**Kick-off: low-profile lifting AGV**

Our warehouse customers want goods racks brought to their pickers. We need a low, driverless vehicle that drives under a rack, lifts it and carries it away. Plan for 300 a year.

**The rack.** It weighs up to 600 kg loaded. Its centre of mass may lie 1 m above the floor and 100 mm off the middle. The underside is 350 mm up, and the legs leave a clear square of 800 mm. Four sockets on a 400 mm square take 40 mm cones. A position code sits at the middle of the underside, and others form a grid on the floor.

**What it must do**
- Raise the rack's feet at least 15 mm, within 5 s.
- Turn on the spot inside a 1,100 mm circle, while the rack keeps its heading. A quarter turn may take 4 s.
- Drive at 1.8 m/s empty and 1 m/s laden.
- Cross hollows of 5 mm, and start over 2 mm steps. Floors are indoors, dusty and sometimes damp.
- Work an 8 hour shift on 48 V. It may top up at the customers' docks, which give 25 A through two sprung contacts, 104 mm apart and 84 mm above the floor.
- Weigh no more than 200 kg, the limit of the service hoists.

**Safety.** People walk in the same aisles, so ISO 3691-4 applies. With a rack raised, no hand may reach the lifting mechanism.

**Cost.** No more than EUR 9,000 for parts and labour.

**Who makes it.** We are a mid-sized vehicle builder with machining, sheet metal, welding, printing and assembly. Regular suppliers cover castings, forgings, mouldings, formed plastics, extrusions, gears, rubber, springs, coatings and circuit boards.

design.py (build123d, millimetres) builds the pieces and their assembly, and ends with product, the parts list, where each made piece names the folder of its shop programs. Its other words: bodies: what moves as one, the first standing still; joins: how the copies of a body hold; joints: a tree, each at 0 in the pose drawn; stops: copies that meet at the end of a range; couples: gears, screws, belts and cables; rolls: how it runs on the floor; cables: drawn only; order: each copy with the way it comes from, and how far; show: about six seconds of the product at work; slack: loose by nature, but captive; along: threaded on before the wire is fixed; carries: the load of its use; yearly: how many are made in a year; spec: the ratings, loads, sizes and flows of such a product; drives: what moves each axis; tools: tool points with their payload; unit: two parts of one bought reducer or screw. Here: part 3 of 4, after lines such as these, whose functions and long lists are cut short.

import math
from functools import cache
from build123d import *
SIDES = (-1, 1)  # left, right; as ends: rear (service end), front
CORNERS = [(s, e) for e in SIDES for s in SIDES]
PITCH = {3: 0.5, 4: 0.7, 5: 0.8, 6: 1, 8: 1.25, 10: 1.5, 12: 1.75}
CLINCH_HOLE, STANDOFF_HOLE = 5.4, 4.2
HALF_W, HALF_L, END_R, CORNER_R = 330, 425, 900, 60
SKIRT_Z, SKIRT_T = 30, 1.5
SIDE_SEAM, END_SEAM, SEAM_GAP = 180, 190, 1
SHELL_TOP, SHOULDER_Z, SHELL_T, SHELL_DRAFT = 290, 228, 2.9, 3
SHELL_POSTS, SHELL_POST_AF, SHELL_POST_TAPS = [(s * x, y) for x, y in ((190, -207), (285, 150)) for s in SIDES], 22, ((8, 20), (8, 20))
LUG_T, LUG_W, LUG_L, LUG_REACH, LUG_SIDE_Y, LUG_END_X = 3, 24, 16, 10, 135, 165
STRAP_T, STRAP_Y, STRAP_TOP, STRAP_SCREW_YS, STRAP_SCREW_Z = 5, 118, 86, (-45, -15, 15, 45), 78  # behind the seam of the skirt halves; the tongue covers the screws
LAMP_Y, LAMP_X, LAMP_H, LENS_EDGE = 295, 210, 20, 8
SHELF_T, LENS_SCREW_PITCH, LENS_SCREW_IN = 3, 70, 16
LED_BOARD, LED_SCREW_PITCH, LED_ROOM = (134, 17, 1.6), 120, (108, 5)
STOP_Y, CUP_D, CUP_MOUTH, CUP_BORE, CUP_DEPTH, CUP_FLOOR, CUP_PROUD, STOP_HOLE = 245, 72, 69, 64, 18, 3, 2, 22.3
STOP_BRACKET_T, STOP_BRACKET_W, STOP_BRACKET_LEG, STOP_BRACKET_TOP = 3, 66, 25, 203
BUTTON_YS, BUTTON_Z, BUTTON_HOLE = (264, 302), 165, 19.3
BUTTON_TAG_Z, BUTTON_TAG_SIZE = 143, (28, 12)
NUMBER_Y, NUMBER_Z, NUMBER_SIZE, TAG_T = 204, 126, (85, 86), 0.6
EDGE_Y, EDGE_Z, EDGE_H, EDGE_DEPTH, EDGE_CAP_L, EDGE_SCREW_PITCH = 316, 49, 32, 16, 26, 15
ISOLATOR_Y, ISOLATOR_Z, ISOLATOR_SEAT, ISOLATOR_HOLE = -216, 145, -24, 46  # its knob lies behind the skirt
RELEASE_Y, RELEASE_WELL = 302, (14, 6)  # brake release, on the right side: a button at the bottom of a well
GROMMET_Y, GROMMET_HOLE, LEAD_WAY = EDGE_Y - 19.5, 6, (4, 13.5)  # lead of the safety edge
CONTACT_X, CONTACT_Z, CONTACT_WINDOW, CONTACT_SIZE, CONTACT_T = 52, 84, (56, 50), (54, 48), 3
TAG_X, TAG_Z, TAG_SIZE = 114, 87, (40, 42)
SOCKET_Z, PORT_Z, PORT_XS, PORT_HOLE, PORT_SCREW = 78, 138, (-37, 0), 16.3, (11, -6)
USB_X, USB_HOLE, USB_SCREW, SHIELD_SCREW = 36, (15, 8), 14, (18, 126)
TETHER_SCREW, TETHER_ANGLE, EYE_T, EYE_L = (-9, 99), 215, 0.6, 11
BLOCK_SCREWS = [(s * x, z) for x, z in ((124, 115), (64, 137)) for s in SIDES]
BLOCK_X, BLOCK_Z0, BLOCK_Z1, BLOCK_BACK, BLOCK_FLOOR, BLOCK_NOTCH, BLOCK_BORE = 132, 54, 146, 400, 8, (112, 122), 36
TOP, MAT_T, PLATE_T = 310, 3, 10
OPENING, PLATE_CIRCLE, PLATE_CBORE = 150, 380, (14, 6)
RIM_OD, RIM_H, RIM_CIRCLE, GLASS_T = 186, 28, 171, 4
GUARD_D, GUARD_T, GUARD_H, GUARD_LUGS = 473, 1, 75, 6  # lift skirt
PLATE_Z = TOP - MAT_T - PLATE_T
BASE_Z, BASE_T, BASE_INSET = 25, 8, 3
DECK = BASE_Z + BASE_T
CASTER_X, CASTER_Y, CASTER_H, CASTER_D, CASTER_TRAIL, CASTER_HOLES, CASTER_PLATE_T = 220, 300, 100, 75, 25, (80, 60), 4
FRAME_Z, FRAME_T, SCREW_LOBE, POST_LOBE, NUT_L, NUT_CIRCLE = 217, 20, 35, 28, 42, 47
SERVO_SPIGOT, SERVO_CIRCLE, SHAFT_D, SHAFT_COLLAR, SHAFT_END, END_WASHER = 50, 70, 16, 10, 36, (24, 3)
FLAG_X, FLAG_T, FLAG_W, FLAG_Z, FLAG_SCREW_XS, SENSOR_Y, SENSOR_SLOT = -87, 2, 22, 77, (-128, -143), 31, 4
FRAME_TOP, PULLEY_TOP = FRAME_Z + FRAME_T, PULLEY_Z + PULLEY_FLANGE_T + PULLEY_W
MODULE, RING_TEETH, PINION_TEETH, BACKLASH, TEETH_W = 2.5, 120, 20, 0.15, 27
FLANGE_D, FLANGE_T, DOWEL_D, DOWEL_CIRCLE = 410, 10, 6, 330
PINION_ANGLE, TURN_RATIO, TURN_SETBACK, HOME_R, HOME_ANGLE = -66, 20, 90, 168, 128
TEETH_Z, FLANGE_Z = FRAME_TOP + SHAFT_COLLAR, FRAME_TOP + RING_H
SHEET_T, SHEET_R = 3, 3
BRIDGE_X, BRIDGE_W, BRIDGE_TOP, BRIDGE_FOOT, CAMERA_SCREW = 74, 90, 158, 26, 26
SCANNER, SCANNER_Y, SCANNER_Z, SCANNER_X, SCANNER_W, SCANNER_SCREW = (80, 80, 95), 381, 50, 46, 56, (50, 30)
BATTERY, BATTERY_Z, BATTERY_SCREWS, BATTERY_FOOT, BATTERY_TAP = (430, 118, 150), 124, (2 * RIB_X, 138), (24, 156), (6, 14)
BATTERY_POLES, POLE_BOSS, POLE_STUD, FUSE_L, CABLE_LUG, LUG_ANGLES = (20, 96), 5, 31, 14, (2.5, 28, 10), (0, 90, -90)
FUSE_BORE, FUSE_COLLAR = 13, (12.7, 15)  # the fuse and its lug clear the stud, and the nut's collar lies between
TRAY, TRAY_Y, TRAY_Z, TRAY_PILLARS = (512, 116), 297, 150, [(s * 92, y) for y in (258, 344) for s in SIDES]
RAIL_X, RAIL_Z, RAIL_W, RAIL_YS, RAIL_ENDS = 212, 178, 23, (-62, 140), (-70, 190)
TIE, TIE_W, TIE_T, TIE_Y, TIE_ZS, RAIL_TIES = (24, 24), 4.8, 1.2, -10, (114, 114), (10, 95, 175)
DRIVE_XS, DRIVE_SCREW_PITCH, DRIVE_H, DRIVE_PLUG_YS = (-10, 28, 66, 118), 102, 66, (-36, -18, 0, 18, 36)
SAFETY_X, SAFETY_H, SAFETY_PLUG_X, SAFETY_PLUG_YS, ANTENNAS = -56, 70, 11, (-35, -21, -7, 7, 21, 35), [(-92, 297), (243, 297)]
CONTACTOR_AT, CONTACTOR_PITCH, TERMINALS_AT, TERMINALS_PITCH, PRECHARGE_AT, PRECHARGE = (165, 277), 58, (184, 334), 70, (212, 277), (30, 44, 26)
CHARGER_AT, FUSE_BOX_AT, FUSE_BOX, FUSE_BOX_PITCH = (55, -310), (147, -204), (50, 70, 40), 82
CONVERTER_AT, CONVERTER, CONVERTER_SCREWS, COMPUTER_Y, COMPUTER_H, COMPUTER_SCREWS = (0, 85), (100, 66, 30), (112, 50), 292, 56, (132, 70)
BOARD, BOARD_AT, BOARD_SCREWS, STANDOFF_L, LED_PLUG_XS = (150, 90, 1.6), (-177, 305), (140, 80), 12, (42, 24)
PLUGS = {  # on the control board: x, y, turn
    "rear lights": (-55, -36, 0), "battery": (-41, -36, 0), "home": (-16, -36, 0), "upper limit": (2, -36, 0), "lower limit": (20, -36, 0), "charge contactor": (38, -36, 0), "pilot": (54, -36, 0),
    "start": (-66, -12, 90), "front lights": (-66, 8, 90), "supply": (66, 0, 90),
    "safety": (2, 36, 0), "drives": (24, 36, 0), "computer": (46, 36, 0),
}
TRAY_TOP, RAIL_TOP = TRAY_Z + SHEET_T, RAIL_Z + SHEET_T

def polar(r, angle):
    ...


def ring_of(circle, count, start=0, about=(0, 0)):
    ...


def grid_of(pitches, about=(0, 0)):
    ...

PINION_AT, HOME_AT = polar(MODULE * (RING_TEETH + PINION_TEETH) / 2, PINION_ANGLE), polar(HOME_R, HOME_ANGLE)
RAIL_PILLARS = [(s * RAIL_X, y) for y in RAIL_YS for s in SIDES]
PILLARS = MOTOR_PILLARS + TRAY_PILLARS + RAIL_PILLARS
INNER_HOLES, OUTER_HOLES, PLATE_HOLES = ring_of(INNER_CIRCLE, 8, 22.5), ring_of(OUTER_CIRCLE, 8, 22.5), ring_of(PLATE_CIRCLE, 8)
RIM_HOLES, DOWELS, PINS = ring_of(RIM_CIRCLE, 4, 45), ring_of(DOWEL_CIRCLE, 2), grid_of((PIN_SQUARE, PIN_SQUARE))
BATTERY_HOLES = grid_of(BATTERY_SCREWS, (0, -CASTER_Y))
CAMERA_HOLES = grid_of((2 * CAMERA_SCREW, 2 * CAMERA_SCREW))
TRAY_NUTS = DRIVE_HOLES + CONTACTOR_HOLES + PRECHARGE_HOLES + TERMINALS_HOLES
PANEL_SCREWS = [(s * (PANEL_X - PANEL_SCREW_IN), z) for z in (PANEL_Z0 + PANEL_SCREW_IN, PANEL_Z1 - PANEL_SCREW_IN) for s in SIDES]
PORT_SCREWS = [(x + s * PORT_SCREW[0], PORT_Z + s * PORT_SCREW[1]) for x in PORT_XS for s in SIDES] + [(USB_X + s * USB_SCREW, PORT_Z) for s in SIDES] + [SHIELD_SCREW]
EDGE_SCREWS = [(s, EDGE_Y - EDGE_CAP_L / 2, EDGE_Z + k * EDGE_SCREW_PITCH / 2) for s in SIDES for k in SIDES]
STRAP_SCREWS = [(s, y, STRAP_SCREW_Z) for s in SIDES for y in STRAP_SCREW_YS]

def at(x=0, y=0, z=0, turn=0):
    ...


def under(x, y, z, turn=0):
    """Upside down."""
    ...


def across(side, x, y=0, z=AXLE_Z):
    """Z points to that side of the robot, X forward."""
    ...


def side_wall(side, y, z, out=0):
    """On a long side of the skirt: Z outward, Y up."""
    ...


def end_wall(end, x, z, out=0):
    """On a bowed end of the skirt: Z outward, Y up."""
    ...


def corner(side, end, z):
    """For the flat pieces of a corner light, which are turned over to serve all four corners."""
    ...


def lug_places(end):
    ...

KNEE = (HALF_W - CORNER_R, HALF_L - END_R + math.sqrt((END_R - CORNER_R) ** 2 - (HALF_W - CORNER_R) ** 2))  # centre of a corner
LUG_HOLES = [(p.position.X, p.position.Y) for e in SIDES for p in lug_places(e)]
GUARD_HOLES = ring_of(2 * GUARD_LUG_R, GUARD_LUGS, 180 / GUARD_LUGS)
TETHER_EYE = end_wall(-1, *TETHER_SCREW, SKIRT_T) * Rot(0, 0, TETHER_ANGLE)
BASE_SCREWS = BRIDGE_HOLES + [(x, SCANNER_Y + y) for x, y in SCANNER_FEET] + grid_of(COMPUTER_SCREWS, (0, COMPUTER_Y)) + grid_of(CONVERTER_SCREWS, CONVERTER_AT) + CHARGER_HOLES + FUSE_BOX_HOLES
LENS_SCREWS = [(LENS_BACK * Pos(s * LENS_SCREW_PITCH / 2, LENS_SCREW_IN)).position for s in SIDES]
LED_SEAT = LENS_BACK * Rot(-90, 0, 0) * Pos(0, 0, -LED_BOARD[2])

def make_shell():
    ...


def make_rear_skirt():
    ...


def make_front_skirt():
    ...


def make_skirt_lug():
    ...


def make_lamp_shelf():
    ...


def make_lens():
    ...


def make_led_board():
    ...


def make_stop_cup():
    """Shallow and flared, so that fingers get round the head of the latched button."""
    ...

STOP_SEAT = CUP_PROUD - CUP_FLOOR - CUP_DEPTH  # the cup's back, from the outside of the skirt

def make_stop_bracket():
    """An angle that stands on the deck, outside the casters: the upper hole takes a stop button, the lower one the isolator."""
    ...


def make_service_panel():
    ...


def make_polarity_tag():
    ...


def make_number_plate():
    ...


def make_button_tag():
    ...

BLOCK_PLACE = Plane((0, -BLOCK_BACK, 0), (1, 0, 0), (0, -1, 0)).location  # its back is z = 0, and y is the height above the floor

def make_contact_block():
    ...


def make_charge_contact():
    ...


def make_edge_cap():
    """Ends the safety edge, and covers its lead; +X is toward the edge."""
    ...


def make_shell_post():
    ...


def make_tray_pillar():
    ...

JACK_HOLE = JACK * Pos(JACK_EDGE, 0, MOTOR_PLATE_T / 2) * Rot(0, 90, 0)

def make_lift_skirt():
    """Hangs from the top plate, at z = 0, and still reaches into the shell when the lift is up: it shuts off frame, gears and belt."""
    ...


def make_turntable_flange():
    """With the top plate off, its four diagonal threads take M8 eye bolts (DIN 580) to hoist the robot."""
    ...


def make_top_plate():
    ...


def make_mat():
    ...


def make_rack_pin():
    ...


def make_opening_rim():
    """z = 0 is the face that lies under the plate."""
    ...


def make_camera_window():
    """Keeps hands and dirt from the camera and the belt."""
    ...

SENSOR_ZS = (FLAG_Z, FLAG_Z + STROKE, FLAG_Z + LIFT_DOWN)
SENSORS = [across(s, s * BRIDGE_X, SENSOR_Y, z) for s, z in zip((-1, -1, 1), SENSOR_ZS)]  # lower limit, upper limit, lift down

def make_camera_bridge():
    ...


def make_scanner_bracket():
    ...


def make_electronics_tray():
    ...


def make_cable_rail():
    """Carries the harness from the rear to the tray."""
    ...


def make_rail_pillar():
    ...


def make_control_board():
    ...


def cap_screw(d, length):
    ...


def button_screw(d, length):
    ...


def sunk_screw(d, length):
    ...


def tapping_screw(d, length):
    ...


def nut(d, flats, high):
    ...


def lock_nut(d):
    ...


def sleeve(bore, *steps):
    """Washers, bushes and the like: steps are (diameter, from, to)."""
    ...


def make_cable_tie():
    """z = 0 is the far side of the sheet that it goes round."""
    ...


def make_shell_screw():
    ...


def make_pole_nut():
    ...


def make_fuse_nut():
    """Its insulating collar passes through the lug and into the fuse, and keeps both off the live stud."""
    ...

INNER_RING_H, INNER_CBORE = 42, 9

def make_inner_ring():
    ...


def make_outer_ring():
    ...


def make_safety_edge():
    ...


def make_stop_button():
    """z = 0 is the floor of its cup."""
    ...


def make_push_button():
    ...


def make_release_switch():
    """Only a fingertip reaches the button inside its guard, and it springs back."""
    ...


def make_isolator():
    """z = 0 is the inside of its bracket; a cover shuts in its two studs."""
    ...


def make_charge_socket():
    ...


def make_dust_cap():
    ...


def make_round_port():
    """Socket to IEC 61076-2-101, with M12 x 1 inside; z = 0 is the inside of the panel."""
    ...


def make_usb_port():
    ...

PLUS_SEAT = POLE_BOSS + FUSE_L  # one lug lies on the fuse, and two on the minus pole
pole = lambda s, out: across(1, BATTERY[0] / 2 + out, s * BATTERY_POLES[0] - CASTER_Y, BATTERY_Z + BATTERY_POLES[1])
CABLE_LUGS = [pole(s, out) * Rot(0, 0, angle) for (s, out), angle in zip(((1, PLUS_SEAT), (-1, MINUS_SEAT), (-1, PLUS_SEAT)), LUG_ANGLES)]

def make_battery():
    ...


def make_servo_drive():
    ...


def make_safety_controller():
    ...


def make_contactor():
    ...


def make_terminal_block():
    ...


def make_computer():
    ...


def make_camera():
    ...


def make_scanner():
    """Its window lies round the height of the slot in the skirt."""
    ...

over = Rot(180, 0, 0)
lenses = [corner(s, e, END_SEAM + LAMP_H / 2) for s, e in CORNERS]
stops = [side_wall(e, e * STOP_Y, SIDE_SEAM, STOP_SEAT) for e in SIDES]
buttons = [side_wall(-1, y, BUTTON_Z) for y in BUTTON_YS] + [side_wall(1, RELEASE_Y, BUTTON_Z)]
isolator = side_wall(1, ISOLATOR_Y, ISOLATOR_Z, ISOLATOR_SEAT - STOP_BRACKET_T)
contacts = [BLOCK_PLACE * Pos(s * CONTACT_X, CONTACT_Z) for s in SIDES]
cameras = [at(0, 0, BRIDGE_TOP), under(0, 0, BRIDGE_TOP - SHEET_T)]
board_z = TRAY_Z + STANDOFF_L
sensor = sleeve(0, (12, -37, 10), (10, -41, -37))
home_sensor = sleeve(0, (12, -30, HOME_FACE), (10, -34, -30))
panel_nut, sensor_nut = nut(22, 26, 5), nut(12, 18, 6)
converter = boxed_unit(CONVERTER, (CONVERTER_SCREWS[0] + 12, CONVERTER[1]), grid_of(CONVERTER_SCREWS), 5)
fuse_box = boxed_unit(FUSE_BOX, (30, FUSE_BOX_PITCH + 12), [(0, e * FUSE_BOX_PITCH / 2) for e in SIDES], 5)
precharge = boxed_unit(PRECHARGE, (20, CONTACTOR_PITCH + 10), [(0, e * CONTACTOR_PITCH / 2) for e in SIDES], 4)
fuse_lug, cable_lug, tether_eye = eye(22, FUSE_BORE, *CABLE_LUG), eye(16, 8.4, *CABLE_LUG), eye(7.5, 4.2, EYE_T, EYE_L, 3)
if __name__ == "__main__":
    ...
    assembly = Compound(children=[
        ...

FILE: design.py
        at(*PINION_AT, TEETH_Z + TEETH_W + END_WASHER[1]) * button_screw(5, 16),  # Pinion screw-1
        at(0, 0, FRAME_TOP) * make_inner_ring(),  # Slewing inner ring-1
        at(0, 0, FRAME_TOP) * make_outer_ring(),  # Slewing outer ring-1
        *[at(x, y, FRAME_TOP + INNER_RING_H - INNER_CBORE) * cap_screw(8, 50) for x, y in INNER_HOLES],  # Ring screw
        at(*HOME_AT, FRAME_TOP) * home_sensor,  # Home sensor-1
        *[place * sensor_nut for place in (at(*HOME_AT, FRAME_TOP), under(*HOME_AT, FRAME_Z))],  # Sensor nut
        at(0, 0, FLANGE_Z) * make_turntable_flange(),  # Turntable flange-1
        *[at(x, y, PLATE_Z) * sunk_screw(8, 25) for x, y in OUTER_HOLES],  # Flange screw
        under(*HOME_AT, FLANGE_Z) * cap_screw(6, 8),  # Home target-1
        *[at(x, y, FLANGE_Z + 1) * sleeve(0, (DOWEL_D, 0, 16)) for x, y in DOWELS],  # Dowel
        at(0, 0, PLATE_Z) * make_top_plate(),  # Top plate-1
        at(0, 0, TOP - MAT_T) * make_mat(),  # Mat-1
        *[at(x, y, PLATE_Z + PLATE_T - PLATE_CBORE[1]) * cap_screw(8, 12) for x, y in PLATE_HOLES],  # Plate screw
        *[at(x, y, TOP - MAT_T) * make_rack_pin() for x, y in PINS],  # Rack pin
        *[under(x, y, PLATE_Z) * sunk_screw(10, 20) for x, y in PINS],  # Pin screw
        at(0, 0, PLATE_Z) * make_opening_rim(),  # Opening rim-1
        at(0, 0, PLATE_Z - RIM_H - GLASS_T) * make_camera_window(),  # Camera window-1
        *[under(x, y, PLATE_Z - RIM_H - GLASS_T) * sleeve(4.3, (9, 0, 0.8)) for x, y in RIM_HOLES],  # Rim washer
        *[under(x, y, PLATE_Z - RIM_H - GLASS_T - 0.8) * cap_screw(4, 40) for x, y in RIM_HOLES],  # Rim screw
        at(0, 0, PLATE_Z) * make_lift_skirt(),  # Lift skirt-1
        *[at(x, y, PLATE_Z - LUG_T, math.degrees(math.atan2(y, x)) + 90) * make_skirt_lug() for x, y in GUARD_HOLES],  # Skirt lug
        *[under(x, y, PLATE_Z - LUG_T) * button_screw(5, 12) for x, y in GUARD_HOLES],  # Lift skirt screw
        at(0, 0, DECK) * make_camera_bridge(),  # Camera bridge-1
        *[place * make_camera() for place in cameras],  # Camera
        *[at(x, y, BRIDGE_TOP + SHEET_T) * button_screw(4, 16) for x, y in CAMERA_HOLES],  # Camera screw
        *[under(x, y, BRIDGE_TOP - 2 * SHEET_T) * lock_nut(4) for x, y in CAMERA_HOLES],  # Camera nut
        *[place * sensor for place in SENSORS[:2]],  # Limit sensor
        SENSORS[2] * sensor,  # Lift-down sensor-1
        *[place * face * sensor_nut for place in SENSORS for face in (Pos(), Pos(0, 0, -SHEET_T) * over)],  # Sensor nut
        at(0, SCANNER_Y, DECK) * make_scanner_bracket(),  # Scanner bracket-1
        at(0, SCANNER_Y, SCANNER_Z) * make_scanner(),  # Scanner-1
        *[under(x, y, SCANNER_Z - SHEET_T) * button_screw(4, 10) for x, y in grid_of(SCANNER_SCREW, (0, SCANNER_Y))],  # Scanner screw
        at(0, COMPUTER_Y, DECK) * make_computer(),  # Computer-1

        at(*CONVERTER_AT, DECK) * converter,  # Converter-1
        at(*CHARGER_AT, DECK) * make_contactor(),  # Contactor-1
        at(*FUSE_BOX_AT, DECK) * fuse_box,  # Fuse box-1
        *[at(x, y, DECK + SHEET_T) * cap_screw(5, 10) for x, y in BASE_SCREWS + LUG_HOLES],  # Base screw
        at(0, -CASTER_Y, BATTERY_Z) * make_battery(),  # Battery-1
        pole(1, POLE_BOSS) * sleeve(FUSE_BORE, (24, 0, FUSE_L)),  # Fuse-1
        CABLE_LUGS[0] * fuse_lug,  # Fuse lug-1
        pole(1, PLUS_SEAT + CABLE_LUG[0]) * make_fuse_nut(),  # Fuse nut-1
        *[place * cable_lug for place in CABLE_LUGS[1:]],  # Cable lug
        pole(-1, PLUS_SEAT + CABLE_LUG[0]) * make_pole_nut(),  # Pole nut-1
        *[at(x, y, BATTERY_Z + SHEET_T) * cap_screw(6, 12) for x, y in BATTERY_HOLES],  # Battery screw
        *[at(x, y, DECK) * make_tray_pillar() for x, y in TRAY_PILLARS],  # Tray pillar
        *[at(x, y, DECK) * make_rail_pillar() for x, y in RAIL_PILLARS],  # Rail pillar
        at(0, TRAY_Y, TRAY_Z) * make_electronics_tray(),  # Electronics tray-1
        *[at(s * RAIL_X, 0, RAIL_Z) * make_cable_rail() for s in SIDES],  # Cable rail
        *[at(s * RAIL_X, y, RAIL_Z) * make_cable_tie() for s in SIDES for y in RAIL_TIES],  # Cable tie
        *[across(-s, s * BRIDGE_X, TIE_Y, z) * Rot(0, 0, 90) * make_cable_tie() for s, z in zip(SIDES, TIE_ZS)],  # Cable tie
        *[at(x, y, z) * button_screw(5, 12) for places, z in ((TRAY_PILLARS, TRAY_TOP), (RAIL_PILLARS, RAIL_TOP)) for x, y in places],  # Tray screw
        *[under(x, y, TRAY_Z) * sleeve(4, (CLINCH_HOLE, -0.9, 0), (7.9, 0, 2)) for x, y in TRAY_NUTS],  # Clinch nut
        *[at(x, TRAY_Y, TRAY_TOP) * make_servo_drive() for x in DRIVE_XS],  # Servo drive
        at(*CONTACTOR_AT, TRAY_TOP) * make_contactor(),  # Contactor-2
        at(*TERMINALS_AT, TRAY_TOP) * make_terminal_block(),  # Distribution block-1
        at(*PRECHARGE_AT, TRAY_TOP) * precharge,  # Precharge-1
        at(SAFETY_X, TRAY_Y, TRAY_TOP) * make_safety_controller(),  # Safety controller-1
        *[at(x, y, TRAY_TOP + SHEET_T) * button_screw(4, 10) for x, y in TRAY_NUTS],  # Unit screw
        *[at(x, y, TRAY_Z) * sleeve(3, (STANDOFF_HOLE, 0, STANDOFF_L)) for x, y in grid_of(BOARD_SCREWS, BOARD_AT)],  # Standoff
        at(*BOARD_AT, board_z) * make_control_board(),  # Control board-1
        *[at(x, y, board_z + BOARD[2]) * button_screw(3, 6) for x, y in grid_of(BOARD_SCREWS, BOARD_AT)],  # Board screw
        *[at(x, y, TRAY_TOP) * sleeve(0, (8, -12, 0), (14, 0, 16), (9, 16, 80)) for x, y in ANTENNAS],  # Antenna
        *[under(x, y, TRAY_Z) * nut(8, 13, 4) for x, y in ANTENNAS],  # Antenna nut
        at() * make_rear_skirt(),  # Rear skirt-1
        at() * make_front_skirt(),  # Front skirt-1
        *[side_wall(*p) * button_screw(3, 6) for p in STRAP_SCREWS],  # Strap screw
        *[place * make_skirt_lug() for e in SIDES for place in lug_places(e)],  # Skirt lug
        *[corner(s, e, END_SEAM - SHELF_T / 2) * make_lamp_shelf() for s, e in CORNERS],  # Lamp shelf
        *[place * make_lens() for place in lenses],  # Lens
        *[under(s * (KNEE[0] + p.X), e * (KNEE[1] + p.Y), END_SEAM - SHELF_T) * tapping_screw(3.9, 13) for s, e in CORNERS for p in LENS_SCREWS],  # Lens screw
        *[place * LED_SEAT * make_led_board() for place in lenses],  # LED board
        *[place * LED_SEAT * Pos(s * LED_SCREW_PITCH / 2, 0) * over * tapping_screw(2.9, 9.5) for place in lenses for s in SIDES],  # LED board screw
        *[place * make_stop_bracket() for place in (*stops, side_wall(1, ISOLATOR_Y, SIDE_SEAM, ISOLATOR_SEAT))],  # Stop bracket
        *[place * make_stop_cup() for place in stops],  # Stop cup
        *[place * Pos(0, 0, CUP_FLOOR) * make_stop_button() for place in stops],  # Stop button
        *[place * Pos(0, 0, -STOP_BRACKET_T) * over * panel_nut for place in stops],  # Panel nut
        buttons[0] * make_push_button(),  # Reset button-1
        buttons[1] * make_push_button(),  # Start button-1
        buttons[2] * make_release_switch(),  # Release switch-1
        *[place * Pos(0, 0, -SKIRT_T) * over * nut(19, 22, 3) for place in buttons],  # Button nut
        isolator * make_isolator(),  # Isolator-1
        isolator * Pos(0, 0, STOP_BRACKET_T) * panel_nut,  # Panel nut-3
        side_wall(-1, NUMBER_Y, NUMBER_Z) * make_number_plate(),  # Number plate-1
        side_wall(-1, BUTTON_YS[1], BUTTON_TAG_Z) * make_button_tag(),  # Button tag-1
        at(0, 0, EDGE_Z) * make_safety_edge(),  # Safety edge-1
        side_wall(-1, GROMMET_Y, EDGE_Z) * sleeve(3.2, (GROMMET_HOLE + 3, 0, 1), (GROMMET_HOLE, -SKIRT_T, 0), (GROMMET_HOLE + 3, -SKIRT_T - 1, -SKIRT_T)),  # Grommet-1
        *[side_wall(s, EDGE_Y - EDGE_CAP_L / 2, EDGE_Z) * Rot(0, 0, 90 - 90 * s) * make_edge_cap() for s in SIDES],  # Edge cap
        *[side_wall(*p, EDGE_DEPTH - 4) * cap_screw(4, 16) for p in EDGE_SCREWS],  # Edge cap screw
        *[place * over * sleeve(4, (CLINCH_HOLE, -0.9, 0), (7.9, 0, 2)) for place in [end_wall(-1, *p, -SKIRT_T) for p in PANEL_SCREWS] + [side_wall(*p, -SKIRT_T) for p in EDGE_SCREWS]],  # Clinch nut
        at() * make_service_panel(),  # Service panel-1
        *[end_wall(-1, x, z, SKIRT_T) * button_screw(4, 6) for x, z in PANEL_SCREWS],  # Panel screw
        BLOCK_PLACE * make_contact_block(),  # Contact block-1
        *[end_wall(-1, x, z, SKIRT_T) * tapping_screw(3.9, 13) for x, z in BLOCK_SCREWS],  # Block screw
        TETHER_EYE * tether_eye,  # Tether eye-1
        TETHER_EYE * Pos(0, 0, EYE_T) * tapping_screw(3.9, 13),  # Block screw-5
        *[place * Pos(0, 0, BLOCK_FLOOR) * make_charge_contact() for place in contacts],  # Charge contact
        *[place * Pos(0, 0, BLOCK_FLOOR + CONTACT_T) * over * sleeve(0, (6, 0, 25)) for place in contacts],  # Contact stud
        *[place * over * nut(6, 10, 5.2) for place in contacts],  # Contact nut
        *[place * over * Pos(0, 0, 6.2) * lock_nut(6) for place in contacts],  # Lead nut
        *[end_wall(-1, s * TAG_X, TAG_Z, SKIRT_T) * Rot(-90, 0, 0) * make_polarity_tag() for s in SIDES],  # Polarity tag
        end_wall(-1, 0, SOCKET_Z, SKIRT_T) * make_charge_socket(),  # Charge socket-1
        end_wall(-1, 0, SOCKET_Z, -0.1) * over * Rot(0, 0, 90) * panel_nut,  # Panel nut-4
        end_wall(-1, 2, 47, 20) * Rot(-20, 0, 0) * make_dust_cap(),  # Dust cap-1
        *[end_wall(-1, x, PORT_Z, -0.1) * make_round_port() for x in PORT_XS],  # Round port
        end_wall(-1, USB_X, PORT_Z, -0.15) * make_usb_port(),  # USB port-1
        *[end_wall(-1, x, z, SKIRT_T) * button_screw(3, 6) for x, z in PORT_SCREWS],  # Port screw
        end_wall(-1, *SHIELD_SCREW) * over * nut(3, 5.5, 2.4),  # Shield nut-1
        *[at(x, y, DECK, 90) * make_shell_post() for x, y in SHELL_POSTS],  # Shell post
        *[under(x, y, BASE_Z) * sunk_screw(8, 25) for x, y in SHELL_POSTS],  # Shell post screw
        *[under(x, y, BASE_Z) * sunk_screw(6, 20) for x, y in PILLARS],  # Pillar screw
        at() * make_shell(),  # Shell-1
        *[at(x, y, SHELL_TOP) * make_shell_screw() for x, y in SHELL_POSTS],  # Shell screw
    ])


def copies(name, first, last=None):
    return [f"{name}-{k}" for k in range(first, (last or first) + 1)]


def nth(k, *names):
    """The k-th copy of each name; of a (name, count), its k-th set of copies."""
    return [c for name, count in (n if isinstance(n, tuple) else (n, 1) for n in names) for c in copies(name, count * (k - 1) + 1, count * k)]


def made(name, material, finish, **more):
    return {name: {"folder": name.lower().replace(" ", "_"), "material": material, "finish": finish, **more}}


def bought(name, what, finish=None, grams=None, **more):
    return {name: {"bought": what, **({"finish": finish} if finish else {}), **({"grams": grams} if grams else {}), **more}}


def thread(d, z0, z1, places=((0, 0),), male=False, pitch=None):
    return [{"male": male, "d": d, "pitch": pitch or PITCH[d], "from": [x, y, z0], "to": [x, y, z1]} for x, y in places]


def put(names, way=None, travel=60, **more):
    return {"put": names, **({"from": list(way), "travel": travel} if way else {}), **more}


def group(name, steps, way, travel):
    return [{"group": name, "steps": steps}, put(["@" + name], way, travel)]


def hinge(name, on, place, axis, **more):
    return {"name": name, "type": "hinge", "on": on, "moves": name, "at": list(place), "axis": list(axis), **more}


def outward(place, way=1):
    return [round(way * v, 5) for v in Plane(place).z_dir]


UP, DOWN, ACROSS, AHEAD = (0, 0, 1), (0, 0, -1), (1, 0, 0), (0, 1, 0)
HANDS = [(1, -1, "left"), (2, 1, "right")]
STEEL, FRAME_STEEL, ALLOY, SHEET, TURNING, POM = "mild steel S235", "structural steel S355", "aluminium 6061-T6", "steel DC01", "free-cutting steel 11SMnPb30", "acetal (POM)"
CHASSIS, BLACK, SKIRT, ZINC, BRIGHT = "#4a4f55 paint", "#1c1d1f paint", "#11181b paint", "zinc steel", "aluminium"
DRIVE_UNIT = "gearmotor: servo 48 V 750 W 3000 rpm with 24 V 2.5 Nm brake and 2500-line encoder, on a 15:1 right-angle planetary gearbox with flange output for 3 kN radial"
LIFT_UNIT = "gearmotor: servo 48 V 400 W 3000 rpm with 24 V brake and absolute encoder, on a 10:1 right-angle planetary gearbox"
TURN_UNIT = "gearmotor: servo 48 V 400 W 3000 rpm with 24 V brake and absolute encoder, on a 20:1 right-angle planetary gearbox with taper roller bearings for 3 kN at mid-shaft"
CASTER_UNIT, SCREW_UNIT = "twin-wheel swivel castor 75 x 25, polyurethane, 400 kg", "ball screw 20 x 5, rolled, with nut SFU2005-3 and wipers; journal machined and flange tapped M6 to order"
RING_UNIT, BEARING_UNIT, IDLER_UNIT = "four-point slewing ring 190 x 305 x 50, lip seals, 120 hardened teeth of module 2.5", "angular contact ball bearing 7202 B-2RS (15 x 35 x 11), greased for life, matched back to back with light preload", "flanged belt idler 60 x 16 on ball bearings, M10 stud"
SMALL_FLANGE, SMALL_SHAFT = thread(5, 0, -12, ring_of(SERVO_CIRCLE, 4, 45)), thread(5, SHAFT_END, SHAFT_END - 15)


def rocker_steps(k, s, hand):
    out, inward = (s, 0, 0), (-s, 0, 0)
    steps = [put(nth(k, "Rocker arm")), put(nth(k, "Rocker boss"), inward), put(nth(k, "Caster carrier"), UP, 20), put(copies("Pivot bush", 2 * k - 1), inward), put(copies("Pivot bush", 2 * k), out)]
    steps += [put(nth(k, "Drive gearbox", "Drive output", "Drive motor", "Drive rotor"), inward), put(nth(k, ("Gearbox screw", 8)), out)]
    steps += group(f"{hand} wheel", [put(nth(k, "Wheel hub")), put(nth(k, "Tread"), inward)], out, 60) + [put(nth(k, ("Wheel screw", 8)), out)]
    pinned = [put(nth(k, "Pivot pin"), out, 140), put(nth(k, "Keeper"), path=[[0, 0, 6], [60 * s, 0, 0]]), put(nth(k, ("Keeper screw", 2)), out)]
    return [*group(f"{hand} rocker", steps, UP, 200), *pinned]


def column_steps(k):
    housing = [put(nth(k, "Screw housing")), *[put(nth(n, "Bearing outer ring", "Bearing inner ring"), UP, 40) for n in (2 * k - 1, 2 * k)]]
    post = [put(nth(k, "Pedestal")), put(nth(k, "Guide post"), UP), put(nth(k, "Post screw"), DOWN, 120)]
    return group(f"screw column {k}", housing, UP, 260) + group(f"guide column {k}", post, UP, 260)


def spindle_steps(k):
    spindle = [put(nth(k, "Ball screw", "Ball nut")), put(nth(k, "Key"), ACROSS, 20), put(nth(k, "Screw pulley"), DOWN, 80)]
    return group(f"spindle {k}", spindle, UP, 180) + [put(nth(k, "Locknut washer"), DOWN, 110), put(nth(k, "Locknut"), DOWN, 110)]


def skirt_lugs(k):
    return copies("Skirt lug", GUARD_LUGS + 4 * k - 3, GUARD_LUGS + 4 * k)


def skirt_steps(k, end, name):
    inside, out = (0, -end, 0), (end, 0, 0)
    steps = [put([f"{name.capitalize()} skirt-1"]), put(skirt_lugs(k), DOWN, 20), put(nth(k, ("Lamp shelf", 2)), UP, 20)]
    for n, side in ((2 * k - 1, -1), (2 * k, 1)):
        back = outward(corner(side, end, 0) * LED_SEAT, -1)
        steps += group(f"light {n}", [put(nth(n, "Lens")), put(nth(n, "LED board"), back, 20), put(nth(n, ("LED board screw", 2)), back, 20)], UP, 30) + [put(nth(n, ("Lens screw", 2)), DOWN, 30)]
    if end < 0:
        panel = [put(["Service panel-1"]), put(copies("Polarity tag", 1, 2), (0, -1, 0), 10), put(["Charge socket-1"], (0, -1, 0)), put(["Panel nut-4"], inside)]
        panel += [put(["Port screw-7"], outward(end_wall(-1, *SHIELD_SCREW)), 20), put(["Shield nut-1"], outward(end_wall(-1, *SHIELD_SCREW), -1), 20)]
        panel += [put([c], outward(end_wall(-1, x, 0), -1)) for c, x in zip(["Round port-1", "Round port-2", "USB port-1"], (*PORT_XS, USB_X))]
        panel += [put([c], outward(end_wall(-1, *p)), 20) for c, p in zip(copies("Port screw", 1, 6), PORT_SCREWS)]
        block = [put(["Contact block-1"])]
        for n in (1, 2):
            block += group(f"contact {n}", [put(nth(n, "Charge contact")), put(nth(n, "Contact stud"), (0, -1, 0), 30)], (0, -1, 0), 50) + [put(nth(n, "Contact nut"), inside, 30), put(nth(n, "Lead nut"), inside, 30)]
        panel += group("contact block", block, inside, 50) + [put([c], outward(end_wall(-1, *p)), 20) for c, p in zip(copies("Block screw", 1, 4), BLOCK_SCREWS)]
        panel += [put([c], outward(TETHER_EYE), 20) for c in ("Tether eye-1", "Block screw-5")]
        nuts = copies("Clinch nut", len(TRAY_NUTS) + 1, len(TRAY_NUTS) + 4)
        steps += [put([c], outward(end_wall(-1, *p), -1), 10) for c, p in zip(nuts, PANEL_SCREWS)] + group("service panel", panel, (0, -1, 0), 70)
        steps += [put([c], outward(end_wall(-1, *p)), 20) for c, p in zip(copies("Panel screw", 1, 4), PANEL_SCREWS)]
    else:
        steps += [put(["Reset button-1", "Start button-1"], (-1, 0, 0)), put(copies("Button nut", 1, 2), ACROSS), put(["Release switch-1"], ACROSS), put(["Button nut-3"], (-1, 0, 0))]
        steps += [put(["Number plate-1", "Button tag-1"], (-1, 0, 0), 10), put(["Grommet-1"], (-1, 0, 0), 10), put(["Safety edge-1"], AHEAD, 130)]
        for n, side in ((1, -1), (2, 1)):
            steps += [put(copies("Clinch nut", len(TRAY_NUTS) + 3 + 2 * n, len(TRAY_NUTS) + 4 + 2 * n), (-side, 0, 0), 10), put(nth(n, "Edge cap"), (side, 0, 0), 30), put(nth(n, ("Edge cap screw", 2)), (side, 0, 0), 30)]
    stop = [put(nth(k, "Stop cup"), out), put(nth(k, "Stop button"), out, 80), put(nth(k, "Panel nut"), (-end, 0, 0), 40)]
    return group(f"{name} skirt", steps, (0, end, 0), 450) + [put(copies("Base screw", len(BASE_SCREWS) + 4 * k - 3, len(BASE_SCREWS) + 4 * k), UP, 30)] + stop


ORDER = [
    put(["Base plate-1"]), put(copies("Pivot lug", 1, 4), UP, 90), put(copies("Caster seat", 1, 2), UP, 90), put(copies("Long rib", 1, 2), UP, 90), put(copies("Cross rib", 1, 3), UP),
    put(copies("Outrigger", 1, 2), UP, 90), put(copies("Seam strap", 1, 2), UP), put(copies("Stop bracket", 1, 3), UP), put(copies("Buffer", 1, 4), UP, 20),
    *[step for hand in HANDS for step in rocker_steps(*hand)], put(["Isolator-1"], (-1, 0, 0), 30), put(["Panel nut-3"], ACROSS, 30),
    *[step for k in (1, 2, 3, 4) for step in (put(nth(k, "Caster plate", "Caster fork", "Caster wheel"), DOWN, 110), put(nth(k, ("Caster screw", 4)), DOWN, 110))],
    *group("camera bridge", [
        put(["Camera bridge-1"]), put(copies("Limit sensor", 1, 2), (-1, 0, 0)), put(["Sensor nut-3", "Sensor nut-5"], (-1, 0, 0), 30), put(["Sensor nut-4", "Sensor nut-6"], ACROSS, 42),
        put(["Lift-down sensor-1"], ACROSS), put(["Sensor nut-7"], ACROSS, 30), put(["Sensor nut-8"], (-1, 0, 0), 42),
        put(["Camera-1"], UP), put(["Camera-2"], DOWN), put(copies("Camera screw", 1, 4), UP, 20), put(copies("Camera nut", 1, 4), DOWN, 20)], UP, 150),
    *group("scanner", [put(["Scanner bracket-1"]), put(["Scanner-1"], UP, 20), put(copies("Scanner screw", 1, 4), DOWN, 20)], UP, 200),
    put(["Computer-1", "Contactor-1", "Converter-1", "Fuse box-1"], UP, 200), put(copies("Base screw", 1, len(BASE_SCREWS)), UP, 200),
    *[step for k in (1, 2, 3) for step in column_steps(k)], put(copies("Column screw", 1, 21), UP, 260), put(copies("Bearing cap", 1, 3), UP, 20), put(copies("Bearing cap screw", 1, 12), UP, 20),
    *[step for k in (1, 2, 3) for step in spindle_steps(k)], put(copies("Motor pillar", 1, 3), UP, 260), put(copies("Pillar screw", 1, 3), DOWN, 30),
    *group("lift drive", [
        put(["Motor plate-1"]), put(nth(1, "Lift gearbox", "Lift output", "Lift motor", "Lift rotor"), DOWN), put(copies("Lift gearbox screw", 1, 4), UP, 30), put(["Key-4"], (0, -1, 0), 20),
        put(["Motor pulley-1"], UP, 40), put(["End washer-1"], UP, 10), put(["Pulley screw-1"], UP, 30), put(["Idler nut-1"], DOWN, 20), put(nth(1, "Idler stud", "Idler roller"), UP, 30),
        *group("jack screw", [put(["Jack screw-1"]), put(["Jack nut-1"], outward(JACK_HOLE, -1), 30)], outward(JACK_HOLE), 30)], UP, 260),
    put(copies("Motor plate screw", 1, 3), UP, 30), put(["Belt-1"], in_place="wound"),  # the closed belt is dropped over the ball nuts and tensioned by the idler
    put(copies("Guide bush", 1, 3), UP, 120),
    *group("lift frame", [
        put(["Lift frame-1"]), put(copies("Flag", 1, 2), DOWN, 20), put(copies("Flag screw", 1, 4), DOWN, 20),
        *group("turn drive", [
            put(["Turn plate-1"]), put(nth(1, "Turn gearbox", "Turn output", "Turn motor", "Turn rotor"), DOWN), put(copies("Turn gearbox screw", 1, 4), UP, 30),
            put(["Key-5"], path=[[*polar(5, PINION_ANGLE + 180), 0], [0, 0, 40]]), put(["Pinion-1"], UP), put(["End washer-2"], UP, 10), put(["Pinion screw-1"], UP, 40)], (0, -1, 0), 120),
        put(copies("Turn plate washer", 1, 3), UP, 10), put(copies("Turn plate screw", 1, 3), UP, 30), put(["Home sensor-1"], UP, 90), put(["Sensor nut-1"], UP), put(["Sensor nut-2"], DOWN, 30)], UP, 220),
    # Bushes and nuts find their places on their columns, and are then screwed to the frame from above
    put(copies("Bush screw", 1, 12), UP, 40), put(copies("Nut screw", 1, 12), UP, 30), put(copies("Post cap", 1, 3), UP, 10), put(copies("Cap screw", 1, 3), UP, 25),
    put(nth(1, "Slewing inner ring", "Slewing outer ring"), UP), put(copies("Ring screw", 1, 8), UP),
    # The battery comes asleep, with dead poles, and is connected once it is screwed down
    put(["Battery-1"], UP, 200), put(copies("Battery screw", 1, 4), UP, 200),
    *[put([c], ACROSS, 30) for c in ("Fuse-1", "Fuse lug-1", "Fuse nut-1", "Cable lug-1", "Cable lug-2", "Pole nut-1")],
    put(copies("Tray pillar", 1, 4) + copies("Rail pillar", 1, 4), UP, 20), put(copies("Pillar screw", 4, 11), DOWN, 30),
    *group("electronics", [
        put(["Electronics tray-1"]), put(copies("Clinch nut", 1, len(TRAY_NUTS)), DOWN, 10), put(copies("Standoff", 1, 4), DOWN, 20), put(copies("Servo drive", 1, 4) + ["Safety controller-1", "Contactor-2", "Precharge-1", "Distribution block-1"], UP, 20),
        put(copies("Unit screw", 1, len(TRAY_NUTS)), UP, 20), put(copies("Antenna", 1, 2), UP, 20), put(copies("Antenna nut", 1, 2), DOWN, 20)], UP, 130),
    put(copies("Cable rail", 1, 2), UP, 130), put(copies("Tray screw", 1, 8), UP, 20), put(["Control board-1"], UP, 20), put(copies("Board screw", 1, 4), UP, 20),
    put(copies("Cable tie", 1, 8), in_place="tied"),
    *skirt_steps(1, -1, "rear"), *skirt_steps(2, 1, "front"), *[put(nth(k, ("Strap screw", len(STRAP_SCREW_YS))), (s, 0, 0), 20) for k, s, hand in HANDS],
    put(copies("Shell post", 1, 4), UP, 20), put(copies("Shell post screw", 1, 4), DOWN, 30), put(["Shell-1"], UP, 240), put(copies("Shell screw", 1, 4), UP, 20),
    *group("turntable flange", [put(["Turntable flange-1"]), put(copies("Dowel", 1, 2), UP, 20), put(["Home target-1"], DOWN, 20)], UP, 30), put(copies("Flange screw", 1, 8), UP, 30),
    *group("top plate", [
        put(["Top plate-1"]), put(["Mat-1"], UP, 10), put(copies("Rack pin", 1, 4), UP, 10), put(copies("Pin screw", 1, 4), DOWN, 30), put(["Opening rim-1"], DOWN, 10), put(["Camera window-1"], DOWN, 10),
        put(copies("Rim washer", 1, 4), DOWN, 10), put(copies("Rim screw", 1, 4), DOWN, 50),
        *group("lift skirt", [put(["Lift skirt-1"]), put(copies("Skirt lug", 1, GUARD_LUGS), UP, 10)], DOWN, 40), put(copies("Lift skirt screw", 1, GUARD_LUGS), DOWN, 20)], UP, 100),
    put(copies("Plate screw", 1, 8), UP, 30), put(["Dust cap-1"], (0, -1, 0), 30),
]


def X(v):
    return {0: v}


def Y(v):
    return {1: v}


def Z(v):
    return {2: v}


def cable(d, colour, *moves):
    """A run from corner to corner, bent at over three diameters. A move is a point, or X(), Y() and Z() for what changes; a body's name carries the corners after it."""
    body, corners = "chassis", []
    for move in moves:
        if isinstance(move, str):
            body = move
        else:
            corners.append((body, Vector(*[move.get(k, v) for k, v in enumerate(corners[-1][1])]) if isinstance(move, dict) else Vector(move)))
    ways = [(b[1] - a[1]).normalized() for a, b in zip(corners, corners[1:])]
    through = [(*corners[0], ways[0])]
    for (body, p), a, b in zip(corners[1:], ways, ways[1:]):
        reach = max(3.25 * d * math.tan(math.radians(a.get_angle(b)) / 2), 3)
        through += [(body, p - a * reach, a), (body, p + b * reach, b)]
    through.append((*corners[-1], ways[-1]))
    return {"d": d, "finish": f"{colour} rubber", "through": [[body, [round(v, 2) for v in p], [round(v, 4) for v in way]] for body, p, way in through]}


def lift_lead(d, colour, plug, *moves):
    """From a plug on the lift that faces forward, through a free span, into a run on the chassis."""
    run = cable(d, colour, *moves)
    return {**run, "through": [["lift", [plug[0], plug[1] + out, plug[2]], [0, 1, 0]] for out in (0, 2 * d)] + run["through"]}


def to_plug(name, high):
    """Down onto a plug of the control board."""
    x, y = BOARD_AT[0] + PLUGS[name][0], BOARD_AT[1] + PLUGS[name][1]
    return (x, y, high), (x, y, TRAY_Z + STANDOFF_L + BOARD[2])


def to_drive(k, plug, high):
    """Down onto a servo drive: plug 0 is its motor, 1 the encoder, 2 the bus, 3 the safety controller's, 4 the supply."""
    return (DRIVE_XS[k], TRAY_Y + DRIVE_PLUG_YS[plug], high), Z(TRAY_TOP + DRIVE_H)


def from_drive(k, plug, side):
    """From the left or right half of a socket that is looped on from drive to drive."""
    return DRIVE_XS[k] + 5 * side, TRAY_Y + DRIVE_PLUG_YS[plug], TRAY_TOP + DRIVE_H


def drive_link(d, colour, plug, first, second, rise):
    top = TRAY_TOP + DRIVE_H
    return cable(d, colour, from_drive(first, plug, 1), Z(top + rise), X(from_drive(second, plug, -1)[0]), Z(top))


def to_safety(side, row, high):
    return (SAFETY_X + side * SAFETY_PLUG_X, TRAY_Y + SAFETY_PLUG_YS[row], high), Z(TRAY_TOP + SAFETY_H)


def to_computer(x, row, high):
    return (x, COMPUTER_Y - 34 + 16 * row, high), Z(DECK + COMPUTER_H)


def from_fuse_box(x, y):
    return FUSE_BOX_AT[0] + x, FUSE_BOX_AT[1] + y, DECK + FUSE_BOX[2]


def to_fuse_box(x, y, high):
    return (*from_fuse_box(x, y)[:2], high), from_fuse_box(x, y)


def from_block(x, y):
    return TERMINALS_AT[0] + x, TERMINALS_AT[1] + y, BLOCK_TOP


def from_lug(k, straight):
    return [(CABLE_LUGS[k] * Pos(CABLE_LUG[1] + out, 0, CABLE_LUG[2] / 2)).position for out in (0, straight)]


def from_lamp(side, end, plug):
    seat = corner(side, end, END_SEAM + LAMP_H / 2) * LED_SEAT
    return [(seat * Pos(LED_PLUG_XS[plug], 0, -out)).position for out in (0, 24)]


def from_port(x, depth):
    return [end_wall(-1, x, PORT_Z, -out).position for out in (depth, 42)]


def on_rail(side, out, up, start, end):
    """Along a cable rail, through its ties."""
    return (side * (RAIL_X + out), start, RAIL_TOP + up), Y(end)


SWITCH_END = HALF_W + ISOLATOR_SEAT - STOP_BRACKET_T - 57
SWITCH_X, SWITCH_IN, SWITCH_OUT, SWITCH_TOP = SWITCH_END + 8, ISOLATOR_Y - 13, ISOLATOR_Y + 13, ISOLATOR_Z + 15
STOP_TAIL, BUTTON_TAIL, STUD_END = HALF_W + STOP_SEAT + CUP_FLOOR - 42, HALF_W - 34, 25 - BLOCK_BACK - BLOCK_FLOOR - CONTACT_T
BLOCK_TOP, PRECHARGE_TOP, CONVERTER_TOP, MAIN_IN, MAIN_OUT, MAIN_Z = TRAY_TOP + 30, TRAY_TOP + PRECHARGE[2], DECK + CONVERTER[2], CONTACTOR_AT[0] + 11, CONTACTOR_AT[0] - 11, TRAY_TOP + 56
TETHER_END = (-13.5, -HALF_L - 20, 48)

# Rails
#   48 V, 80 A, 16 mm2: battery - fuse - isolator - main contactor (Contactor-2) - distribution block, and isolator - fuse box.
#     The fuse nut's collar keeps the plus lug off the live stud, so the fuse is the only way out of the pack.
#     The precharge unit bridges the open contactor with 22 ohm (2.5 A) for half a second before it closes.
#     From the block: 2 x 4 mm2 on 30 A to each wheel drive, 2 x 1.5 mm2 on 15 A to the lift and turn drives. Braking charges the pack, whose charger ends at 54.4 V to leave room.
#   48 V, 25 A, 6 mm2, each on 30 A in the fuse box: the touch-safe socket, directly, so that a charger wakes a flat robot; the dock plates through Contactor-1,
#     which closes only when the board reads a dock's voltage on them, and never while the socket's pilot is made. The pilot also bars driving.
#   24 V, 4.5 A: fuse box (10 A, 2 x 1.5 mm2) - converter - control board (6.3 A), which feeds computer, safety controller, drive logic, charge coil, lights and sensors.
#     The safety controller feeds the scanner, the main coil and the brakes. The brakes get their 24 V only through two of its safe outputs in series: one pair for the wheels, one for lift and turntable.
#     At a tenth of its charge the board puts the pack to sleep, and keeps the rest (144 Wh) for the brake release. The start button's second contact closes the pack's
#     wake input and needs no supply. The flat pack then stays awake for ten minutes, or as long as the robot is pushed or charged: 1.3 h in all at 110 W.
#   Red and black leads of 48 V are single cores; every other cable holds its own return. Plugs, and lugs other than the battery's, are left off the ends
# Loads and inputs
#   Left, lift, turn and right motor: Servo drive-1 to -4, each by one lead for phases and brake (wheels 4 x 2.5 + 2 x 0.5 mm2, the others 4 x 1.5 + 2 x 0.5) and one for the encoder.
#   Safety controller: both stop buttons, the scanner, the lift-down sensor and the release switch on two channels each, the edge with its end resistor, the reset button,
#     the main contactor's mirror contact and the wheel encoders. One lead runs to the wheel drives (1, 4), another, without a release core, to the lift and turn drives (2, 3).
#     It takes the torque off all drives on two channels, drops the main contactor and cuts the brake supply; the brakes close by their springs.
#     A stop stays latched until the reset button is pressed. With the edge still pressed, a reset allows only a creep in reverse.
#   Lift-down sensor: it sees the right flag for the first 10 of the stroke. Without both its outputs, the safety controller holds the robot to the laden limits (see "drives").
#   Release switch: hold to run, read by the safety controller alone, which takes any press as a stop. It then opens the wheel brakes only if both contacts closed together
#     after a second of standstill, and mutes the scanner for the person pushing. Letting go, a stop button, the edge or more than 0.3 m/s closes them again. Lift and turn brakes stay shut.
#   Limit and home sensors, start button, corner lights, battery CAN, pilot, dock voltage: control board. Cameras, scanner data, antennas, service ports: computer.
CABLES = [
    # 48 V, along the right side
    cable(8, "red", *from_lug(0, 29), (SWITCH_X, SWITCH_IN, SWITCH_TOP)),
    cable(8, "red", (SWITCH_X, SWITCH_OUT, SWITCH_TOP), Z(195), X(256) | Y(-85), *on_rail(1, 7, 7.5, -20, 205), (MAIN_IN + 3, CONTACTOR_AT[1] - 3, MAIN_Z - 6)),
    cable(8, "black", *from_lug(1, 27), (258, -250, 275), (262, -170, 212), (260, -80, 208), *on_rail(1, 7, 16.5, -20, 215), (TERMINALS_AT[0] + 20, TERMINALS_AT[1] - 8, 220), Z(BLOCK_TOP)),
    cable(8, "red", (MAIN_OUT, CONTACTOR_AT[1] + 4, MAIN_Z - 4), (TERMINALS_AT[0] - 20, TERMINALS_AT[1] - 8, 221), Z(BLOCK_TOP)),
    cable(10, "#8a2a22", from_block(21, 8), Z(262), (120, 368, 266), (50, 362, 268), *to_drive(0, 4, 270)),
    cable(7, "#8a2a22", from_block(-9, 9), Z(240), (120, 356, 252), (75, 350, 258), *to_drive(1, 4, 260)),
    cable(7, "#8a2a22", from_block(-21, 9), Z(228), (115, 346, 244), *to_drive(2, 4, 258)),
    cable(10, "#8a2a22", from_block(5, 3), Z(270), *to_drive(3, 4, 270)),
    cable(4, "red", (MAIN_IN, CONTACTOR_AT[1], MAIN_Z), Z(224), (PRECHARGE_AT[0] - 9, PRECHARGE_AT[1] - 8, 224), Z(PRECHARGE_TOP)),
    cable(4, "red", (MAIN_OUT, CONTACTOR_AT[1] - 2, MAIN_Z), Z(230), (PRECHARGE_AT[0] - 10, PRECHARGE_AT[1] + 10, 209), Z(PRECHARGE_TOP)),
    # Fuse box and charging
    cable(8, "red", (SWITCH_END, SWITCH_OUT, ISOLATOR_Z - 9), X(230), (204, -229, 127), *to_fuse_box(18, -25, 125)),
    cable(8, "black", *from_lug(2, 55), (236, -231, 147), *to_fuse_box(7, -25, 142)),
    cable(7, "#8a2a22", from_fuse_box(-15, 25), Z(100), (96, -120, 93), (98, 0, 58), Y(52), (85, 85, 92), (CONVERTER_AT[0] + 35, CONVERTER_AT[1], 92), Z(CONVERTER_TOP)),
    cable(5, "red", (-CONTACT_X, STUD_END, CONTACT_Z), Y(-362), X(CHARGER_AT[0] - 11), Y(CHARGER_AT[1] - 4)),

    cable(5, "red", (CHARGER_AT[0] + 11, CHARGER_AT[1] + 4, CONTACT_Z), Y(-272), (126, -264, 92), *to_fuse_box(-19, -28, 94)),
    cable(5, "black", (CONTACT_X + 5.5, STUD_END - 5, CONTACT_Z), X(97), Y(-310), (146, -282, 98), *to_fuse_box(-3, -28, 100)),
    cable(5, "red", (-4, -400.5, SOCKET_Z), Y(-348), X(88), Y(-295), (136, -272, 92), *to_fuse_box(-11, -28, 96)),
    cable(5, "black", (4, -400.5, SOCKET_Z), Y(-376), (CONTACT_X - 5.5, STUD_END - 4, CONTACT_Z)),
    # Motors and encoders. The wheel motors' leads leave beside the pivots; the turn motor's have a free span, 30 up to the rail with the lift down and 30 down to it with the lift up
    cable(11, "orange", "left rocker", (-144, 162, 148), Y(202), (-144, 217, 260), "chassis", *to_drive(0, 0, 274)),
    cable(5, "green", "left rocker", (-176, 212, 154), Z(190), "chassis", (-172, 235, 266), (-100, 268, 266), *to_drive(0, 1, 264)),
    cable(11, "orange", "right rocker", (176, 162, 148), Y(197), (177, 208, 254), "chassis", *to_drive(3, 0, 266)),
    cable(5, "green", "right rocker", (144, 212, 154), Z(185), "chassis", (147, 244, 246), *to_drive(3, 1, 246)),
    cable(9, "orange", (-32, -278, 78), Y(-227), (-48, -228, 140), (-163, -228, 142), (-170, -175, 165), *on_rail(-1, -7, 8, -135, 233), (-192, 247, 263), (-106, 274, 278), (-33, 293, 282), *to_drive(1, 0, 274)),
    cable(5, "green", (-33, -327, 54), Y(-309), (-22, -234, 76), (-36, -216, 108), (-100, -214, 112), (-152, -218, 118), *on_rail(-1, 1, 6, -77, 233), (-174, 263, 238), (-102, 306, 270), *to_drive(1, 1, 250)),
    lift_lead(9, "orange", (185, -162, 185), (207, -66, 212), Y(-56), *on_rail(1, -7, 8, -8, 206), (178, 198, 283), (117, 221, 271), *to_drive(2, 0, 276)),
    lift_lead(5, "green", (231, -140, 184), (220, -70, 211), Y(-60), *on_rail(1, -2, 17, -10, 205), (198, 250, 262), (125, 292, 268), *to_drive(2, 1, 264)),
    # Stop circuit
    cable(4, "yellow", (-STOP_TAIL, -STOP_Y, SIDE_SEAM), X(-250), Y(-190), (-222, -150, 200), *on_rail(-1, -6, 17, -90, 205), (-169, 238, 209), (-116, 262, 227), *to_safety(-1, 0, 246)),
    cable(4, "yellow", (STOP_TAIL, STOP_Y, SIDE_SEAM), X(256), (262, 330, 168), (218, 372, 168), X(-30), (-32, 360, 250), *to_safety(1, 2, 252)),
    cable(3, "yellow", (-HALF_W - 11, EDGE_Y, EDGE_Z), Y(GROMMET_Y), X(-312), Y(285) | Z(112), X(-294) | Z(140), Z(166), (-199, 296, 219), *to_safety(-1, 2, 240)),
    cable(3, "grey", (-BUTTON_TAIL, BUTTON_YS[0], BUTTON_Z), X(-275), Z(236), *to_safety(-1, 1, 242)),
    cable(5, "yellow", (-SCANNER[0] / 2, SCANNER_Y, SCANNER_Z + 25), X(-67), Z(246), *to_safety(-1, 5, 246)),
    cable(5, "yellow", (PRECHARGE_AT[0] + 9, PRECHARGE_AT[1] + 16, PRECHARGE_TOP), Z(197), (232, 340, 194), (203, 377, 178), X(-50), Z(243), *to_safety(1, 5, 239)),
    cable(4, "yellow", (CONTACTOR_AT[0] + 17, CONTACTOR_AT[1] + 12, TRAY_TOP + 15), X(PRECHARGE_AT[0] - PRECHARGE[0] / 2)),
    cable(4, "yellow", from_drive(0, 3, -1), Z(242), *to_safety(1, 4, 242)),
    cable(4, "yellow", from_drive(1, 3, -1), Z(244), (2, 306, 244), *to_safety(1, 3, 244)),
    drive_link(4, "yellow", 3, 0, 3, 32), drive_link(4, "yellow", 3, 1, 2, 20),
    cable(4, "grey", *to_plug("safety", 236)[::-1], *to_safety(-1, 3, 242)),
    cable(4, "yellow", (BUTTON_TAIL, RELEASE_Y, BUTTON_Z), X(274), (266, 335, 160), (220, 376, 160), X(-82), Z(238), *to_safety(-1, 4, 238)),
    cable(4, "yellow", (BRIDGE_X - 41, SENSOR_Y, SENSOR_ZS[2]), X(14), Y(62) | Z(100), (42, 130, 136), Y(240), (SAFETY_X, 325, 138), Y(358.5), Z(246), Y(298), *to_safety(1, 1, 246)),
    # 24 V, bus, buttons and lights
    cable(7, "#8a2a22", (CONVERTER_AT[0] - 42, CONVERTER_AT[1] + 20, CONVERTER_TOP), Z(98), Y(235), X(-70) | Y(275), Y(361), X(-116), Z(194), *to_plug("supply", 194)),
    *[drive_link(4, "violet", 2, k, k + 1, 20) for k in range(3)],
    cable(4, "violet", from_drive(0, 2, -1), Z(256), (-70, 306, 256), *to_plug("drives", 252)),
    cable(4, "violet", (-40, COMPUTER_Y - 18, DECK + COMPUTER_H), Z(112), X(-80) | Y(368), X(-125) | Z(125), Z(190), *to_plug("computer", 190)),
    cable(4, "violet", (-BATTERY[0] / 2 - 12, BATTERY_POLES[0] - CASTER_Y, BATTERY_Z + BATTERY_POLES[1]), X(-244), Y(-160), *on_rail(-1, 1, 13, -60, 220), *to_plug("battery", 196)),
    cable(4, "grey", (CHARGER_AT[0] - 15, CHARGER_AT[1] + 15, 70), (35, -242, 79), (22, -170, 97), (-54, -67, 112), Y(108), X(-43) | Y(158), Y(212), X(-106), Z(220), *to_plug("charge contactor", 205)),
    cable(3, "grey", (0, -400.5, SOCKET_Z - 6), Y(-250), (20, -225, 77), (18, -179, 100), (-64, -75, 116), Y(85), X(-52) | Y(135) | Z(118), Y(224), X(-104), Z(184), *to_plug("pilot", 184)),
    cable(4, "grey", (-BUTTON_TAIL, BUTTON_YS[1], BUTTON_Z), X(-275), Z(194), *to_plug("start", 194)),
    cable(3, "white", *from_lamp(-1, -1, 0), (-245, -265, 204), Y(-161), *on_rail(-1, 8, 15, -48, 217), *to_plug("rear lights", 198)),
    cable(3, "white", *from_lamp(-1, -1, 1), (-235, -234, 200), X(225), *from_lamp(1, -1, 0)[::-1]),
    cable(3, "white", *from_lamp(-1, 1, 0), *to_plug("front lights", 200)),
    cable(3, "white", *from_lamp(-1, 1, 1), (-236, 325, 204), X(-210) | Y(363), X(205), X(238) | Y(320), *from_lamp(1, 1, 0)[::-1]),
    # Sensors and cameras
    cable(3, "grey", (41 - BRIDGE_X, SENSOR_Y, SENSOR_ZS[0]), X(-14), Y(70), (-41, 130, 128), Y(228), X(-114) | Z(134), Z(194), *to_plug("lower limit", 194)),
    cable(3, "grey", (41 - BRIDGE_X, SENSOR_Y, SENSOR_ZS[1]), X(-14), Y(70), (-36, 130, 138), Y(232), X(-122) | Z(146), Z(182), *to_plug("upper limit", 186)),
    cable(3, "grey", "lift", (*HOME_AT, FRAME_TOP - 34), Z(165), "chassis", (-170, 110, 165), (-188, 150, 195), (-190, 230, 190), *to_plug("home", 188)),
    cable(4, "#2f7f9f", (0, 21, BRIDGE_TOP - 22), Y(60), (-31, 130, 120), Y(235), *to_computer(-26, 0, 118)),
    cable(4, "#2f7f9f", (0, 21, BRIDGE_TOP + 20), Y(62), X(20) | Y(75) | Z(128), X(32) | Y(130), Y(235), *to_computer(22, 0, 126)),
    cable(4, "#2f7f9f", (SCANNER[0] / 2, SCANNER_Y, SCANNER_Z + 25), X(58), Z(112), *to_computer(8, 1, 114)),
    cable(3, "black", (*ANTENNAS[0], TRAY_TOP - 12), Z(124), *to_computer(-8, 1, 124)),
    cable(3, "black", (*ANTENNAS[1], TRAY_TOP - 12), Z(124), *to_computer(48, 1, 124)),
    *[cable(4, "#2f7f9f", *from_port(x, depth), (25 + 6 * k, -379, 102), Y(-160), (53 + 6 * k, -105, 107), Y(85), X(38 + 6 * k) | Y(140), Y(235), *to_computer(34 + 8 * k, 0, 109)) for k, (x, depth) in enumerate(zip((*PORT_XS, USB_X), (18, 18, 20)))],
    # Tether of the dust cap
    cable(2, "black", (TETHER_EYE * Pos(EYE_L, 0, 1.6)).position, (TETHER_EYE * Pos(EYE_L + 8, 0, 2.5)).position, (-25, -HALF_L - 20, 52), "dust cap", TETHER_END),
]

product = {
    "name": "Low-profile lifting AGV, 600 kg",
    "yearly": 300,
    "pieces": {
        **made("Shell", "ABS", "#1f55b8 paint"),
        **made("Rear skirt", SHEET, SKIRT), **made("Front skirt", SHEET, SKIRT), **made("Service panel", SHEET, SKIRT),
        **made("Skirt lug", STEEL, SKIRT), **made("Lamp shelf", STEEL, SKIRT), **made("Stop bracket", STEEL, CHASSIS),
        **made("Lens", "PC", "#55f5c0 plastic"), **made("LED board", "FR4", "white plastic"), **made("Control board", "FR4", "green plastic"),
        **made("Stop cup", POM, "#e6c32a plastic"), **made("Contact block", POM, "#2a2c2e plastic"), **made("Opening rim", POM, "black plastic"), **made("Edge cap", "PA12", "black plastic"),
        **made("Camera window", "acrylic", "clear"), **made("Lift skirt", SHEET, SKIRT),
        **made("Charge contact", "copper", "nickel"), **made("Polarity tag", "aluminium 5052-H32", "white paint"), **made("Number plate", "aluminium 5052-H32", "white paint"), **made("Button tag", "aluminium 5052-H32", "white paint"),
        **made("Top plate", ALLOY, BLACK), **made("Mat", "rubber NBR", "#3c3e41 rubber"), **made("Rack pin", "stainless steel 303", "stainless steel"), **made("Turntable flange", STEEL, ZINC),
        **made("Base plate", FRAME_STEEL, CHASSIS),
        **{k: v for name in ("Long rib", "Cross rib", "Outrigger", "Pivot lug", "Seam strap") for k, v in made(name, FRAME_STEEL, CHASSIS).items()}, **made("Caster seat", STEEL, CHASSIS),
        **made("Rocker arm", FRAME_STEEL, ZINC), **made("Rocker boss", STEEL, ZINC), **made("Caster carrier", FRAME_STEEL, ZINC), **made("Pivot pin", "steel C45", "steel"), **made("Keeper", STEEL, ZINC),
        **made("Wheel hub", STEEL, ZINC),
        **made("Bearing cap", FRAME_STEEL, ZINC), **made("Turn plate", STEEL, ZINC), **made("Shell post", ALLOY, BRIGHT),
        **made("Screw housing", ALLOY, BRIGHT), **made("Pedestal", ALLOY, BRIGHT), **made("Guide post", "hardened shaft steel", "chrome"), **made("Post cap", TURNING, ZINC),
        **made("Screw pulley", ALLOY, BRIGHT), **made("Motor pulley", ALLOY, BRIGHT), **made("End washer", STEEL, ZINC), **made("Motor plate", STEEL, ZINC),
        **made("Lift frame", ALLOY, BRIGHT), **made("Flag", STEEL, ZINC), **made("Pinion", "case-hardening steel 16MnCr5", "blackened steel"),
        **{k: v for name in ("Tray pillar", "Rail pillar", "Motor pillar") for k, v in made(name, TURNING, ZINC).items()},
